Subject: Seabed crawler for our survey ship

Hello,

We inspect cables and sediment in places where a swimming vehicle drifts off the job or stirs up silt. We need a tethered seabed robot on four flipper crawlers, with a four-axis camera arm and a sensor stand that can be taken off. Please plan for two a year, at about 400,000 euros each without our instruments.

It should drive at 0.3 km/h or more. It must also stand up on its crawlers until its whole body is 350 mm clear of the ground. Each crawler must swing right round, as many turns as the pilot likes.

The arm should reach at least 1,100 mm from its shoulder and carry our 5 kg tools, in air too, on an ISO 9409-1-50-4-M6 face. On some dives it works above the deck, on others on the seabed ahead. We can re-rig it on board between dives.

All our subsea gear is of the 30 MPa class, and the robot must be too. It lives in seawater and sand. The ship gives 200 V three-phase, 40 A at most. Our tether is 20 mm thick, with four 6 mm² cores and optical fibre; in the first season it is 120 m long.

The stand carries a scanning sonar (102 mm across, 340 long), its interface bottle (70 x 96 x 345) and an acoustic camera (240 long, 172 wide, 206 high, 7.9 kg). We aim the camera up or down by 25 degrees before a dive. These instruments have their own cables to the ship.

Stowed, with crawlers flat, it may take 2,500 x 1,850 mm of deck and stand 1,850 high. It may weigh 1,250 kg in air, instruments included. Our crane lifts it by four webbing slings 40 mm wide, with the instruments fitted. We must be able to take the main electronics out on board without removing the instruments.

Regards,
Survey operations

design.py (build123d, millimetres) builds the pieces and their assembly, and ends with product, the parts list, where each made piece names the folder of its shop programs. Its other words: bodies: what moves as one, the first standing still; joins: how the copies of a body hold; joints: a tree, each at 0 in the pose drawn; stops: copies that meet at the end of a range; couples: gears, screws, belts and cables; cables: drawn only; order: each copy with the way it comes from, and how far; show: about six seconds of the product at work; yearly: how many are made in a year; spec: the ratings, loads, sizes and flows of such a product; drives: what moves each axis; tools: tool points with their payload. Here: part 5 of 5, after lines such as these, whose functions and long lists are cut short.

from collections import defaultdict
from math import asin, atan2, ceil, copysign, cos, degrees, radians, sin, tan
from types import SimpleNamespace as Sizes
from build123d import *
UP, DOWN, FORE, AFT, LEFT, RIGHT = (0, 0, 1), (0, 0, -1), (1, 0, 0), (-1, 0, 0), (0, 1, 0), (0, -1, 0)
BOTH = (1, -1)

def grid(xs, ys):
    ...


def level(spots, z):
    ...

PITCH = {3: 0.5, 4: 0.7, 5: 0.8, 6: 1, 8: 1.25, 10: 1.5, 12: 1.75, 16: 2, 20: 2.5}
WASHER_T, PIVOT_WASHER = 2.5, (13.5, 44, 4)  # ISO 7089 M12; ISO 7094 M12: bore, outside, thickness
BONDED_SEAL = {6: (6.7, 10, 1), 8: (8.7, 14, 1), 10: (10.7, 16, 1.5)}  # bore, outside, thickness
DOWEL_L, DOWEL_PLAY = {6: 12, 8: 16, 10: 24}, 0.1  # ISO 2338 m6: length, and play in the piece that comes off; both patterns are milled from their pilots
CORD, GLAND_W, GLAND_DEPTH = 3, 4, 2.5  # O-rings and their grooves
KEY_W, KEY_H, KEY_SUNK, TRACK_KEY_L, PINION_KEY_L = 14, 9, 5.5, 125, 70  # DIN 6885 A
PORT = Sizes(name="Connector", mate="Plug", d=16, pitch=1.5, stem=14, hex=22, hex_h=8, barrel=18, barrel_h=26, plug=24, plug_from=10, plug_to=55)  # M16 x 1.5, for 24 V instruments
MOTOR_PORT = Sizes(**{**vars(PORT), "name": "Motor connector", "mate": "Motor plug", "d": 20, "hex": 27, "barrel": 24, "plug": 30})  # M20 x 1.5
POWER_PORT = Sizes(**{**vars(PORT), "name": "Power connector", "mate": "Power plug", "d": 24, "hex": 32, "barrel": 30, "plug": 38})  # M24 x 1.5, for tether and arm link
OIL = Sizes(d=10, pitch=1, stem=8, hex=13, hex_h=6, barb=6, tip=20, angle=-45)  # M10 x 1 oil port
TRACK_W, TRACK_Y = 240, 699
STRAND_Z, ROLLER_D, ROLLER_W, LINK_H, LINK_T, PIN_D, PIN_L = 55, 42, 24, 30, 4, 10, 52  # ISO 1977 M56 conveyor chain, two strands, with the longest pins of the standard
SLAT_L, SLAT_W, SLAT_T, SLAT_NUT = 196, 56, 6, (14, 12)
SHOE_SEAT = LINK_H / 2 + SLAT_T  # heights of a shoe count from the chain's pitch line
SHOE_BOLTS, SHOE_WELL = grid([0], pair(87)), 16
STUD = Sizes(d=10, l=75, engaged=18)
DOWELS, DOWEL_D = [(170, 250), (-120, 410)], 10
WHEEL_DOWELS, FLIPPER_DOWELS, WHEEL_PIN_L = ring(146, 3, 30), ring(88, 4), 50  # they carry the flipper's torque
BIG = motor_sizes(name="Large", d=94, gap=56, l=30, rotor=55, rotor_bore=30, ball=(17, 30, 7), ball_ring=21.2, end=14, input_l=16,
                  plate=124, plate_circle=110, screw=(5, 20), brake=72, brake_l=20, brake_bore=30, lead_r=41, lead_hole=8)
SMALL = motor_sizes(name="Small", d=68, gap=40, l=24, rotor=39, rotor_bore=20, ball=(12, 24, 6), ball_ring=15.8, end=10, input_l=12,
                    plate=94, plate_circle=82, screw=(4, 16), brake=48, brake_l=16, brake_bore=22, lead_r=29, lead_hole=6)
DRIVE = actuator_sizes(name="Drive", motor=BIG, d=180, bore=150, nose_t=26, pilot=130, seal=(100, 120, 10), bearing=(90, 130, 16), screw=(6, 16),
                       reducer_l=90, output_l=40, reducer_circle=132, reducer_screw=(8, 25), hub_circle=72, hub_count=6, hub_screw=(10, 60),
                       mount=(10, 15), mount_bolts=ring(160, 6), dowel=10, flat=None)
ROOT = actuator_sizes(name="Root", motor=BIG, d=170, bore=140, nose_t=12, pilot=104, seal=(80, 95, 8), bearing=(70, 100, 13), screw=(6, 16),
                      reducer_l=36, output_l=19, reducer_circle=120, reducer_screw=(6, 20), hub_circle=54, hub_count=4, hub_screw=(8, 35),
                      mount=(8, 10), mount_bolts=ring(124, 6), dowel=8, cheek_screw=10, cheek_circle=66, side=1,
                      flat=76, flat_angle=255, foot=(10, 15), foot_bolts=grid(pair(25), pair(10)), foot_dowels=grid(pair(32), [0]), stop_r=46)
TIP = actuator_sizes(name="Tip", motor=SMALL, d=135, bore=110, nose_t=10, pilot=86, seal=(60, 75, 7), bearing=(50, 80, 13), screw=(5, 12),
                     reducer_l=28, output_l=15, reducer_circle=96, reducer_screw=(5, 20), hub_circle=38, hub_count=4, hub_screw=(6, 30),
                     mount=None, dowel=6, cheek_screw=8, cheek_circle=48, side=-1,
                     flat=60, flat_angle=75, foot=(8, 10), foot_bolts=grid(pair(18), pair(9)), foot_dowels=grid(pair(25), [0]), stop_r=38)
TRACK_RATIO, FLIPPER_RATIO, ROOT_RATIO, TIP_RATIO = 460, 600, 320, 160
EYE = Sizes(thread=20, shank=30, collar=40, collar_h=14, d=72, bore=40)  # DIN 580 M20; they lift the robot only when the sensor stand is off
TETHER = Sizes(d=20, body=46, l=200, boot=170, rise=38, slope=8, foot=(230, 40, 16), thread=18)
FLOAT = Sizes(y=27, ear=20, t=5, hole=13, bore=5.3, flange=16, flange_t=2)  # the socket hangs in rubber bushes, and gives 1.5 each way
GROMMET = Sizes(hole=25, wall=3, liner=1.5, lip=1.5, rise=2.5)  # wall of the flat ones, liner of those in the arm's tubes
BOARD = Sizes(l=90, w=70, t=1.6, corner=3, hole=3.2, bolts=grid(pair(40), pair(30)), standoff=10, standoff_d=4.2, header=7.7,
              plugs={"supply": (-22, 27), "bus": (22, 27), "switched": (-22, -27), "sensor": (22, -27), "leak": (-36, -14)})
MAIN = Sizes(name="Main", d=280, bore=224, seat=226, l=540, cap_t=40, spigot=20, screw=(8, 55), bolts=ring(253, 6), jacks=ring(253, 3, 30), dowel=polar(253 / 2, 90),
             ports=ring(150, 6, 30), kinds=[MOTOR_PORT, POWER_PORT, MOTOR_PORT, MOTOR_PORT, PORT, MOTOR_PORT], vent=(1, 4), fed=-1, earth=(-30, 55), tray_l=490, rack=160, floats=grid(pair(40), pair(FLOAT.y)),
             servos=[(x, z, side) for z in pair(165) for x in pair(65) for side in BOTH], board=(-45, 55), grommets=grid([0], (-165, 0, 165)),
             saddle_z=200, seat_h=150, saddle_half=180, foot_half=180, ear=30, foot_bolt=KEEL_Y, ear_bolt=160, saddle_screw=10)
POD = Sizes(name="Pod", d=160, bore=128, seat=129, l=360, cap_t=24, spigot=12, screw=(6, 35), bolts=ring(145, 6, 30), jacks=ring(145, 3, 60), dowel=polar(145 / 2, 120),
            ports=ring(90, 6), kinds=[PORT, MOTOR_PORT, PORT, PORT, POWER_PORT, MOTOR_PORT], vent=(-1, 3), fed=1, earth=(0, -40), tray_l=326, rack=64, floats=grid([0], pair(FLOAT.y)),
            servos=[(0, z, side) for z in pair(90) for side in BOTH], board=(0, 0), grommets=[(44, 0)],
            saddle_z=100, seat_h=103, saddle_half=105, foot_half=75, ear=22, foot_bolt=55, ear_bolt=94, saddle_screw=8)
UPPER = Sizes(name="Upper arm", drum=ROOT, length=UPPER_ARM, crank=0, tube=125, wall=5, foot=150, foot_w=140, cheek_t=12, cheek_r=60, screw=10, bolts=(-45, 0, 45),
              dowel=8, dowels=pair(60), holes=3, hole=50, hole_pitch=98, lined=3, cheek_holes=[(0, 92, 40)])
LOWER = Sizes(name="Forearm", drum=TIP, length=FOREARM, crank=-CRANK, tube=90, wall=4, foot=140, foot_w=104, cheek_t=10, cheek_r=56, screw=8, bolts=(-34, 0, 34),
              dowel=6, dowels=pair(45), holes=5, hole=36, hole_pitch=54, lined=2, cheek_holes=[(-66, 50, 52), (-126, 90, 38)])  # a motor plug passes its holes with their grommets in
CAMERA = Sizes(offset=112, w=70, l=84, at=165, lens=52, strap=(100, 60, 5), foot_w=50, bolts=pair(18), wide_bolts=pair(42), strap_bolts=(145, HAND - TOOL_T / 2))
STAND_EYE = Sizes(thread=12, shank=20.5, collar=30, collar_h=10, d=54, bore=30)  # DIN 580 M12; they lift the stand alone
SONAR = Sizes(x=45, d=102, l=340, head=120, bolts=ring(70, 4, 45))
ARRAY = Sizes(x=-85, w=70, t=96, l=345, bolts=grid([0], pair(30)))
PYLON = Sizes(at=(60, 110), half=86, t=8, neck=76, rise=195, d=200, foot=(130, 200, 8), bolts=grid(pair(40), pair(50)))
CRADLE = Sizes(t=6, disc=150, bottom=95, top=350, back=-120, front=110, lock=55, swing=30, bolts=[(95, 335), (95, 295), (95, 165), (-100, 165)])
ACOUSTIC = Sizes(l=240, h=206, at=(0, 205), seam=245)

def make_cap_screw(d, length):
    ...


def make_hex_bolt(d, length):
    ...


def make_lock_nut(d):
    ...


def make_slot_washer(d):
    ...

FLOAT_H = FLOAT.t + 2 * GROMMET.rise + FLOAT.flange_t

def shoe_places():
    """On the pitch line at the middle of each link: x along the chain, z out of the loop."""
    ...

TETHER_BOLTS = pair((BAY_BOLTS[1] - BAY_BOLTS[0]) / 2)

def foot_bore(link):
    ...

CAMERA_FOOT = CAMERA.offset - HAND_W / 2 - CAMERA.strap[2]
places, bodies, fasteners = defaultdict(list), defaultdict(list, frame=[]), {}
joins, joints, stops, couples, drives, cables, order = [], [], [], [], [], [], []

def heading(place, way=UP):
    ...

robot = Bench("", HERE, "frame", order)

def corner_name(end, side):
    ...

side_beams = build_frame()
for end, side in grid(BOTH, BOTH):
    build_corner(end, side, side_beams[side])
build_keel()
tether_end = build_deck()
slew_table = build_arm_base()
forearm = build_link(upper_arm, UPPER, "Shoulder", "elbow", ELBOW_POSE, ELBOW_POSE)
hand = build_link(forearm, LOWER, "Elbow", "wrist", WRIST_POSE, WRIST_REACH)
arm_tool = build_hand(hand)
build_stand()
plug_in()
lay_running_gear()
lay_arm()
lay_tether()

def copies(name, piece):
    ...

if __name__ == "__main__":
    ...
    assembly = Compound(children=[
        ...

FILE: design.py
        *copies("Cap screw M4x10", make_cap_screw(4, 10)),  # Cap screw M4x10
        *copies("Cap screw M4x16", make_cap_screw(4, 16)),  # Cap screw M4x16
        *copies("Cap screw M5x8", make_cap_screw(5, 8)),  # Cap screw M5x8
        *copies("Cap screw M5x12", make_cap_screw(5, 12)),  # Cap screw M5x12
        *copies("Cap screw M5x16", make_cap_screw(5, 16)),  # Cap screw M5x16
        *copies("Cap screw M5x20", make_cap_screw(5, 20)),  # Cap screw M5x20
        *copies("Cap screw M6x14", make_cap_screw(6, 14)),  # Cap screw M6x14
        *copies("Cap screw M6x16", make_cap_screw(6, 16)),  # Cap screw M6x16
        *copies("Cap screw M6x20", make_cap_screw(6, 20)),  # Cap screw M6x20
        *copies("Cap screw M6x25", make_cap_screw(6, 25)),  # Cap screw M6x25
        *copies("Cap screw M6x30", make_cap_screw(6, 30)),  # Cap screw M6x30
        *copies("Cap screw M6x35", make_cap_screw(6, 35)),  # Cap screw M6x35
        *copies("Cap screw M8x10", make_cap_screw(8, 10)),  # Cap screw M8x10
        *copies("Cap screw M8x16", make_cap_screw(8, 16)),  # Cap screw M8x16
        *copies("Cap screw M8x25", make_cap_screw(8, 25)),  # Cap screw M8x25
        *copies("Cap screw M8x30", make_cap_screw(8, 30)),  # Cap screw M8x30
        *copies("Cap screw M8x35", make_cap_screw(8, 35)),  # Cap screw M8x35
        *copies("Cap screw M8x45", make_cap_screw(8, 45)),  # Cap screw M8x45
        *copies("Cap screw M8x55", make_cap_screw(8, 55)),  # Cap screw M8x55
        *copies("Cap screw M10x14", make_cap_screw(10, 14)),  # Cap screw M10x14
        *copies("Cap screw M10x30", make_cap_screw(10, 30)),  # Cap screw M10x30
        *copies("Cap screw M10x35", make_cap_screw(10, 35)),  # Cap screw M10x35
        *copies("Cap screw M10x40", make_cap_screw(10, 40)),  # Cap screw M10x40
        *copies("Cap screw M10x60", make_cap_screw(10, 60)),  # Cap screw M10x60
        *copies("Cap screw M12x35", make_cap_screw(12, 35)),  # Cap screw M12x35
        *copies("Cap screw M12x40", make_cap_screw(12, 40)),  # Cap screw M12x40
        *copies("Cap screw M12x70", make_cap_screw(12, 70)),  # Cap screw M12x70
        *copies("Hex bolt M8x20", make_hex_bolt(8, 20)),  # Hex bolt M8x20
        *copies("Hex bolt M8x25", make_hex_bolt(8, 25)),  # Hex bolt M8x25
        *copies("Hex bolt M8x30", make_hex_bolt(8, 30)),  # Hex bolt M8x30
        *copies("Hex bolt M10x25", make_hex_bolt(10, 25)),  # Hex bolt M10x25
        *copies("Hex bolt M10x30", make_hex_bolt(10, 30)),  # Hex bolt M10x30
        *copies("Hex bolt M10x65", make_hex_bolt(10, 65)),  # Hex bolt M10x65
        *copies("Hex bolt M12x30", make_hex_bolt(12, 30)),  # Hex bolt M12x30
        *copies("Hex bolt M12x40", make_hex_bolt(12, 40)),  # Hex bolt M12x40
        *copies("Hex bolt M12x45", make_hex_bolt(12, 45)),  # Hex bolt M12x45
        *copies("Hex bolt M12x55", make_hex_bolt(12, 55)),  # Hex bolt M12x55
        *copies("Hex bolt M12x75", make_hex_bolt(12, 75)),  # Hex bolt M12x75
        *copies("Hex bolt M12x160", make_hex_bolt(12, 160)),  # Hex bolt M12x160
        *copies("Lock nut M6", make_lock_nut(6)),  # Lock nut M6
        *copies("Lock nut M8", make_lock_nut(8)),  # Lock nut M8
        *copies("Lock nut M10", make_lock_nut(10)),  # Lock nut M10
        *copies("Lock nut M12", make_lock_nut(12)),  # Lock nut M12
        *copies("Washer M8", make_slot_washer(8)),  # Washer M8
        *copies("Washer M10", make_slot_washer(10)),  # Washer M10
    ])


# ================================================================ Product
ALU, SHEET_ALU, STAINLESS, STEEL = "aluminium 6061-T6", "aluminium 5052-H32", "stainless steel 316", "structural steel S355"
BLACK, YELLOW, GREY, SILVER, BRIGHT = "#15171b paint", "#e6d820 paint", "#a9b1b5 paint", "aluminium", "stainless steel"
TERMINATION = "tether termination for 200 V 40 A and optical fibre, with foot and moulded bend restrictor"


def made(material, finish, *names):
    return {name: {"folder": name.lower().replace(" ", "_"), "material": material, "finish": finish} for name in names}


def bought(what, material, finish, grams, *threads):
    return {"bought": what, "material": material, "finish": finish, "grams": grams, **({"threads": [t for some in threads for t in some]} if threads else {})}


def thread(d, points, way, length, pitch=None, male=False):
    """Threads of a bought part, from each point along way."""
    return [{"male": male, "d": d, "pitch": pitch or PITCH[d], "from": list(p), "to": list(Vector(p) + Vector(way) * length)} for p in points]


def port_thread(at, way):
    return thread(PORT.d, [at], way, PORT.stem + 2, PORT.pitch)


def port_parts(p, contacts, grams):
    locking = p.barrel_h - p.plug_from
    return {p.name: bought(f"subsea bulkhead connector M{p.d} x {p.pitch} with face O-ring, keyed, {contacts}, 30 MPa", STAINLESS, "blackened steel", grams,
                              thread(p.d, [(0, 0, 0)], DOWN, p.stem, p.pitch, True), thread(p.barrel, [(0, 0, p.barrel_h)], DOWN, locking, p.pitch, True)),
            p.mate: bought(f"subsea plug with locking sleeve, keyed, {contacts}, 30 MPa", "acetal (POM)", "black plastic", grams // 2,
                         thread(p.barrel, [(0, 0, p.plug_from)], UP, locking, p.pitch))}


def rack_parts(h, contacts):
    return {f"{h.name} rack {half}": bought(f"rack-and-panel {half}, blind mating on two tapered guide pins, contacts with 6 +-2 of wipe, {contacts}", "PA6-GF30 V0", "black plastic", h.rack) for half in ("socket", "plug")}


def motor_parts(m, rating, bearing, brake, grams):
    stator, rotor, magnet, disc = grams
    return {f"{m.name} stator": bought(f"frameless brushless motor, {rating}", "electrical steel M270-35A", "copper", stator),
            f"{m.name} rotor": bought(f"frameless brushless motor, {rating}", "steel C45", "blackened steel", rotor),
            f"{m.name} bearing inner ring": {"bought": bearing}, f"{m.name} bearing outer ring": {"bought": bearing},
            f"{m.name} preload spring": bought(f"wave spring washer for a {m.ball[1]} mm bearing, 2 free", "stainless spring steel 301", "steel", 1),
            f"{m.name} brake": bought(brake, "steel C45", "blackened steel", magnet), f"{m.name} brake disc": bought(brake, "steel C45", "steel", disc)}


def reducer_parts(kind, a, what, grams):
    ring_g, output_g, input_g = grams
    return {f"{kind} reducer ring": bought(what, "alloy steel 42CrMo4", "steel", ring_g), f"{kind} reducer input": bought(what, "alloy steel 42CrMo4", "steel", input_g),
            f"{kind} reducer output": bought(what, "alloy steel 42CrMo4", "steel", output_g, thread(a.hub_screw[0], level(a.hub_bolts, a.nose_back), DOWN, a.output_l))}


def output_parts(a, grams):
    bearing = "crossed roller bearing {} x {} x {}".format(*a.bearing)
    return {f"{a.name} roller bearing inner ring": bought(bearing, "bearing steel 100Cr6", "steel", 0.4 * grams),
            f"{a.name} roller bearing outer ring": bought(bearing, "bearing steel 100Cr6", "steel", 0.6 * grams),
            f"{a.name} seal": bought("double-lip shaft seal {} x {} x {}, stainless spring".format(*a.seal), "rubber NBR", "black rubber", a.seal[1] // 2),
            f"{a.name} O-ring": {"bought": f"ORING {a.bore - 2 * GLAND_DEPTH:g}x{CORD}", "material": "rubber NBR"}}


def running(turn, swing=None):
    """All four tracks at one value, and the flippers swung outward."""
    corners = [(corner_name(end, side), end) for end, side in grid(BOTH, BOTH)]
    return {**{f"{name} track": turn for name, _ in corners}, **({f"{name} flipper": end * swing for name, end in corners} if swing is not None else {})}


product = {
    "name": "Underwater tracked robot",
    "yearly": 2,
    "pieces": {
        **made(STEEL, YELLOW, "Side beam", "End bar", "End post", "Top rail", "Cross beam", "Deck rail", "Rib", "Lifting bar", "Compensator pad", "Bay rail",
               "Sling saddle", "Hanger", "Hanger foot", "Keel rail", "Keel tie", "Keel plate", "Small sleeve", "Large sleeve", "Deck boss", "Deck plate"),
        **made(ALU, SILVER, "Drive case", "Drive nose", "Drive cap", "Root case", "Root nose", "Root cap", "Tip case", "Tip nose", "Tip cap",
               "Large motor plate", "Small motor plate", "Main tube", "Main cap", "Pod tube"),
        **made(ALU, BLACK, "Bracket inner plate", "Bracket outer plate", "Bracket end", "Spacer", "Bearing cap", "Crawler inner plate", "Crawler outer plate", "Cross bar",
               "Slide block", "Bush carrier", "Sole plate", "Tilt bracket", "Base side", "Base front", "Base lid", "Pod shelf", "Pod cap", "Turntable",
               "Shoulder saddle", "Pedestal plate", "Shoulder drive cheek", "Shoulder idle cheek", "Elbow drive cheek", "Elbow idle cheek", "Wrist drive cheek",
               "Wrist idle cheek", "Upper arm foot", "Forearm foot", "Tool plate", "Camera strap"),
        **made(ALU, YELLOW, "Upper arm tube", "Upper arm plug", "Forearm tube", "Forearm plug"),
        **made(ALU, GREY, "Stand table", "Stand leg", "Stand foot", "Stand side rail", "Stand cross rail", "Cage base", "Cage side", "Cage shelf", "Cage top",
               "Pylon foot", "Pylon plate", "Cradle cheek", "Cradle bar"),
        **made(SHEET_ALU, BLACK, "Bracket cover", "Chain case"),
        **made(SHEET_ALU, YELLOW, "Side cover"),
        **made(SHEET_ALU, SILVER, "Main tray", "Pod tray"),
        **made(STAINLESS, BRIGHT, "Track hub", "Track shaft", "Pinion shaft", "Root hub", "Tip hub", "Large rotor shaft", "Small rotor shaft", "Hollow shaft", "Chain wheel", "Pinion",
               "Tension sleeve", "Tension shoe", "Guard trough", "Guard flange", "Guard end", "Tension bridge", "Idler axle", "Sprocket hub", "Sprocket disc", "Shoe core"),
        **made("phosphor bronze", "bronze", "Coupling"),
        **made("phenolic laminate", "#4a3524 plastic", "Pivot bush", "Inner bush", "Shaft bush", "Cheek bush"),
        **made("acetal (POM)", "black plastic", "Idler", "Thrust pad", "Main saddle", "Main strap", "Main arch", "Pod saddle", "Pod strap", "Pod arch"),
        **made("HDPE", "black plastic", "Slide rail"),
        **made("rubber NR", "black rubber", "Shoe"),
        **made("FR4", "green plastic", "Control board"),
        **{name: {"bought": standard, "material": STAINLESS, "finish": BRIGHT} for name, standard in fasteners.items()},
        **motor_parts(BIG, "200 V 750 W, 2.4 N m, 3000 rpm", "BEARING 6903", "spring-applied brake 24 V 10 W, 4 N m, oil-immersed", (850, 300, 620, 80)),
        **motor_parts(SMALL, "200 V 200 W, 1.2 N m", "BEARING 6901", "spring-applied brake 24 V 6 W, 1.5 N m, oil-immersed", (350, 110, 260, 30)),
        **reducer_parts("Track", DRIVE, f"three-stage planetary reducer, {TRACK_RATIO}:1, 800 N m", (4600, 2400, 2500)),
        **reducer_parts("Flipper", DRIVE, f"three-stage planetary reducer, {FLIPPER_RATIO}:1, 800 N m", (4600, 2400, 2500)),
        **reducer_parts("Root", ROOT, f"flat strain wave reducer with planetary pre-stage, {ROOT_RATIO}:1, 310 N m", (1700, 600, 600)),
        **reducer_parts("Tip", TIP, f"flat strain wave reducer size 32, {TIP_RATIO}:1, 130 N m", (700, 250, 200)),
        **output_parts(DRIVE, 750), **output_parts(ROOT, 350), **output_parts(TIP, 270),
        "Resolver stator": bought("frameless resolver, size 15", "electrical steel M270-35A", "steel", 50),
        "Resolver rotor": bought("frameless resolver, size 15", "electrical steel M270-35A", "copper", 18),
        "Main O-ring": {"bought": f"ORING {MAIN.seat - 2 * GLAND_DEPTH:g}x{CORD}", "material": "rubber NBR"},
        "Pod O-ring": {"bought": f"ORING {POD.seat - 2 * GLAND_DEPTH:g}x{CORD}", "material": "rubber NBR"},
        **{f"Dowel {d}": {"bought": f"ISO2338 {d}x{length}", "material": STAINLESS} for d, length in DOWEL_L.items()},
        "Wheel pin": {"bought": f"ISO2338 {DOWEL_D}x{WHEEL_PIN_L}", "material": STAINLESS},
        "Tension stud": {"bought": f"ROD M{STUD.d}x{STUD.l}", "material": STAINLESS, "finish": BRIGHT},
        **{f"Bonded seal M{d}": bought("bonded seal {} x {} x {} with NBR lip".format(*size), STAINLESS, BRIGHT, round(d ** 3 / 750, 1)) for d, size in BONDED_SEAL.items()},
        "Washer": {"bought": "ISO7089 M12", "material": STAINLESS, "finish": BRIGHT},
        "Pivot washer": bought("washer ISO 7094 M12, {} x {} x {}".format(*PIVOT_WASHER), STAINLESS, BRIGHT, 44),
        "Float bush": bought(f"flanged rubber bush for a {FLOAT.hole} mm hole, 40 Shore A", "rubber EPDM", "black rubber", 0.7),
        "Float sleeve": bought(f"flanged sleeve for an M5 screw in rubber bushes, {FLOAT_H:g} long", STAINLESS, BRIGHT, 4),
        "Standoff": {"bought": f"STANDOFF M3x{BOARD.standoff}"},
        "Track key": bought(f"parallel key DIN 6885 A {KEY_W} x {KEY_H} x {TRACK_KEY_L}", STAINLESS, BRIGHT, 122),
        "Pinion key": bought(f"parallel key DIN 6885 A {KEY_W} x {KEY_H} x {PINION_KEY_L}", STAINLESS, BRIGHT, 67),
        **{f"{name} grommet": bought(f"grommet for a {hole} mm hole", "rubber EPDM", "black rubber", hole // 8)
           for name, hole in (("Tray", GROMMET.hole), ("Upper arm", UPPER.hole), ("Forearm", LOWER.hole), ("Foot", foot_bore(LOWER)))},
        **{f"{h.name} heat strip": bought("self-adhesive edge profile, heat-conducting, 3 W/m K", "silicone", "grey rubber", h.tray_l // 12) for h in (MAIN, POD)},
        **port_parts(PORT, "12 contacts, 300 V 5 A", 70),
        **port_parts(MOTOR_PORT, "4 contacts 300 V 20 A, and 11 for brake, resolver and screens", 120),
        **port_parts(POWER_PORT, "4 contacts 600 V 50 A, with a 24 V pair, signal pairs, a coaxial line and one fibre", 190),
        **rack_parts(MAIN, "4 contacts 600 V 50 A, 16 of 20 A, 46 for signals and one fibre"),
        **rack_parts(POD, "8 contacts 300 V 20 A and 24 for signals"),
        "Vent valve": bought(f"relief and vacuum-test valve M{PORT.d} x {PORT.pitch} with face O-ring, opens outward at 0.7 bar, 30 MPa", STAINLESS, BRIGHT, 60,
                             thread(PORT.d, [(0, 0, 0)], DOWN, PORT.stem, PORT.pitch, True)),
        "Leak probe": bought("water leak probe, two electrodes under a wick", "PA6", "white plastic", 2),
        "Oil nipple": bought("push-lock hose nipple M10 x 1 taper", STAINLESS, BRIGHT, 12, thread(OIL.d, [(0, 0, 0)], DOWN, OIL.stem, OIL.pitch, True)),
        "Fill plug": bought("pipe plug DIN 906 M10 x 1", STAINLESS, BRIGHT, 4, thread(OIL.d, [(0, 0, 0)], DOWN, OIL.stem, OIL.pitch, True)),
        "Anode": bought("bolt-on zinc anode 125 x 33 x 12", "zinc", "#d5dcdc paint", 320),
        "Flipper chain": bought("duplex roller chain ISO 606 20B-2, stainless for seawater: plates of 1.4462, hardened pins, bushes and rollers of 17-4 PH, "
                                "120 kN breaking, 24 kN working, 36 links", STAINLESS, BRIGHT, 8300),
        "Track chain": bought(f"twin-strand conveyor chain ISO 1977 M56, pitch 100, stainless, riveted pins {PIN_D} x {PIN_L} at most, 16 links with slats and weld nuts", STAINLESS, "blackened steel", 21000,
                              *[thread(8, [(place * Pos(x, y, SHOE_SEAT)).position for x, y in SHOE_BOLTS], heading(place, DOWN), SLAT_NUT[1]) for place in shoe_places()]),
        **{name: bought(f"lifting eye bolt DIN 580 M{e.thread}", STAINLESS, BRIGHT, grams, thread(e.thread, [(0, 0, 0)], DOWN, e.shank, male=True))
           for name, e, grams in (("Eye bolt", EYE, 450), ("Stand eye", STAND_EYE, 180))},
        "Compensator": bought("spring-loaded oil compensator 0.4 l, 0.5 bar, with level rod", "acetal (POM)", GREY, 1600),
        "Arm compensator": bought("spring-loaded oil compensator 0.3 l, 0.5 bar", "acetal (POM)", GREY, 1100),
        "Tether termination": bought(TERMINATION, STAINLESS, "white paint", 2600,
                                     thread(12, [(x, 0, 0) for x in TETHER_BOLTS], UP, TETHER.foot[2])),
        "Bend restrictor": bought(TERMINATION, "TPU", "black rubber", 120),
        "Servo drive": bought("servo drive 200 V AC, 5 A rated, 15 A peak, resolver input with battery-backed turn counter, brake resistor, safe torque off, 24 V 5 W logic, isolated brake output, CAN", "aluminium 6061-T6", "#2b4f8f paint", 260),
        "Contactor": bought("contactor 3-pole 200 V 50 A with fuses and earth-fault relay, coil 24 V", "PA6-GF30 V0", "grey plastic", 600),
        "Breaker block": bought("three self-resetting thermal breakers, 3-pole 250 V, 20 A, 20 A and 16 A", "PA6-GF30 V0", "grey plastic", 350),
        "Power supply": bought("power supply 200 V AC to 24 V 300 W", "aluminium 5052-H32", SILVER, 700),
        "Fibre converter": bought("optical fibre multiplexer for CAN, Ethernet and video, 24 V 8 W", "aluminium 5052-H32", SILVER, 250),
        "Attitude sensor": bought("attitude sensor, three gyros and accelerometers, CAN, 24 V 1 W", "aluminium 6061-T6", "orange paint", 60),
        "Camera": bought("subsea video camera 24 V 5 W, 30 MPa", "aluminium 6061-T6", "#59616b paint", 800, port_thread((0, 0, -CAMERA.l / 2), UP),
                         thread(5, [(CAMERA_FOOT, y, CAMERA.strap_bolts[0] - CAMERA.at) for y in CAMERA.bolts], AFT, 14)),
        "Sonar": bought("scanning sonar 24 V 15 W", "aluminium 6061-T6", BLACK, 3200, thread(6, level(SONAR.bolts, 0), UP, 16)),
        "Sonar head": bought("scanning sonar 24 V 15 W", "TPU", "#1668d8 plastic", 900, port_thread((0, 0, SONAR.head), DOWN)),
        "Sonar processor": bought("sonar interface bottle 24 V 10 W", "aluminium 6061-T6", "#7fb8e0 paint", 3000, thread(6, level(ARRAY.bolts, 0), UP, 16), port_thread((0, 0, ARRAY.l), DOWN),
                                  port_thread((0, 0, 0), UP)),
        "Acoustic camera": bought("DIDSON acoustic camera 1.1 and 1.8 MHz, 24 V 30 W", "aluminium 6061-T6", "#3f4a52 paint", 7900,
                                  port_thread((ACOUSTIC.at[0] - ACOUSTIC.l / 2, 0, ACOUSTIC.at[1] - 50), FORE),
                                  *[thread(8, [(x, side * PYLON.half, z) for x, z in CRADLE.bolts[1:]], (0, -side, 0), 18) for side in BOTH]),
    },
    "bodies": dict(bodies),
    "joins": joins,
    "joints": joints,
    "stops": stops,
    "couples": couples,
    "drives": drives,
    "tools": [arm_tool],
    # Supply rails
    #   200 V AC three-phase, 40 A: ship, tether (4 x 6 mm2, good for 150 m; deeper work needs a transformer at its lower end), rear top port, rack plug, contactor with fuses.
    #     From there three breakers: 20 A and 2.5 mm2 to the four front drives, the same to the four rear ones, 16 A and 1.5 mm2 by the arm link to the pod's four.
    #   Earth: from the tether to a stud in each housing, and by a core of its cable to each actuator's case, which earths frame, arm and anodes.
    #   24 V, 12 A: power supply, on a 4 A fuse ahead of the contactor's poles, so that the board can close them;
    #     it feeds the main board, the drives' logic, fibre converter and attitude sensor, and by the arm link the pod's board and the camera.
    #   Signal bus, five cores from each board's J2 to its drives: 24 V, brake return, 0 V, CAN high and low. The drives' logic (1.6 A in the main housing, 0.8 A in the pod)
    #     returns by the 0 V core, which is never switched, so the drives and their feedback stay alive with the brakes set.
    #   24 V brake rail, 3.4 A in the main housing and 1.3 A in the pod: from the bus's 24 V through each drive's isolated brake output to the brake return, which the board switches.
    #   5 V and 3.3 V, 0.2 A: on each control board.
    # Each actuator has one servo drive (5 A rated, 15 A peak) and one cable on 20 A contacts: three phases and earth of 1.5 mm2, a brake pair from the
    #   drive's brake output, and three screened pairs to the drive's resolver input. Tracks and flippers: main housing; arm: pod.
    # The drives count their resolvers' turns on a battery. The arm's axes are zeroed at low torque on their stops, the flippers lying flat on the deck.
    # The attitude sensor and the drives hang on the CAN bus. The pod's board switches the camera, whose video runs with the pod's CAN
    #   through the arm link to the fibre converter, which joins all to the console.
    # The stop button is on the console: it opens the ship's contactor. The main board drops the contactor and the brake rail on a lost link, a leak or a large tilt.
    # A probe at the foot of each cap feeds its board's leak input; a leak, like a lost link, opens the ship's contactor too.
    # The sonar and the acoustic camera have their own cables to the ship, 24 V, 1.3 A each.
    "cables": cables,
    "order": order,
    "show": [
        {"move": {"elbow": -110, **running(0, 45)}, "seconds": 1.3},
        {"move": {"shoulder": 45, "slew": -25, **running(160, 66)}, "seconds": 1.3},
        {"move": {"slew": 25, "wrist": 45, "elbow": -130, **running(480)}, "seconds": 1.6, "steady": True},
        {"move": {"slew": 0, "shoulder": 0, "wrist": 0, **running(640, 40)}, "seconds": 1.1},
        {"move": {"elbow": 0, **running(720, 0)}, "seconds": 1.2},
    ],
    "spec": {"size": [None, 2 * TRACK_Y + TRACK_W, None], "mates": [["Tool plate-1", "PCD 50"]],
             "grams": 1045000, "volts": 200, "watts": 8000, "ip": 68},
}
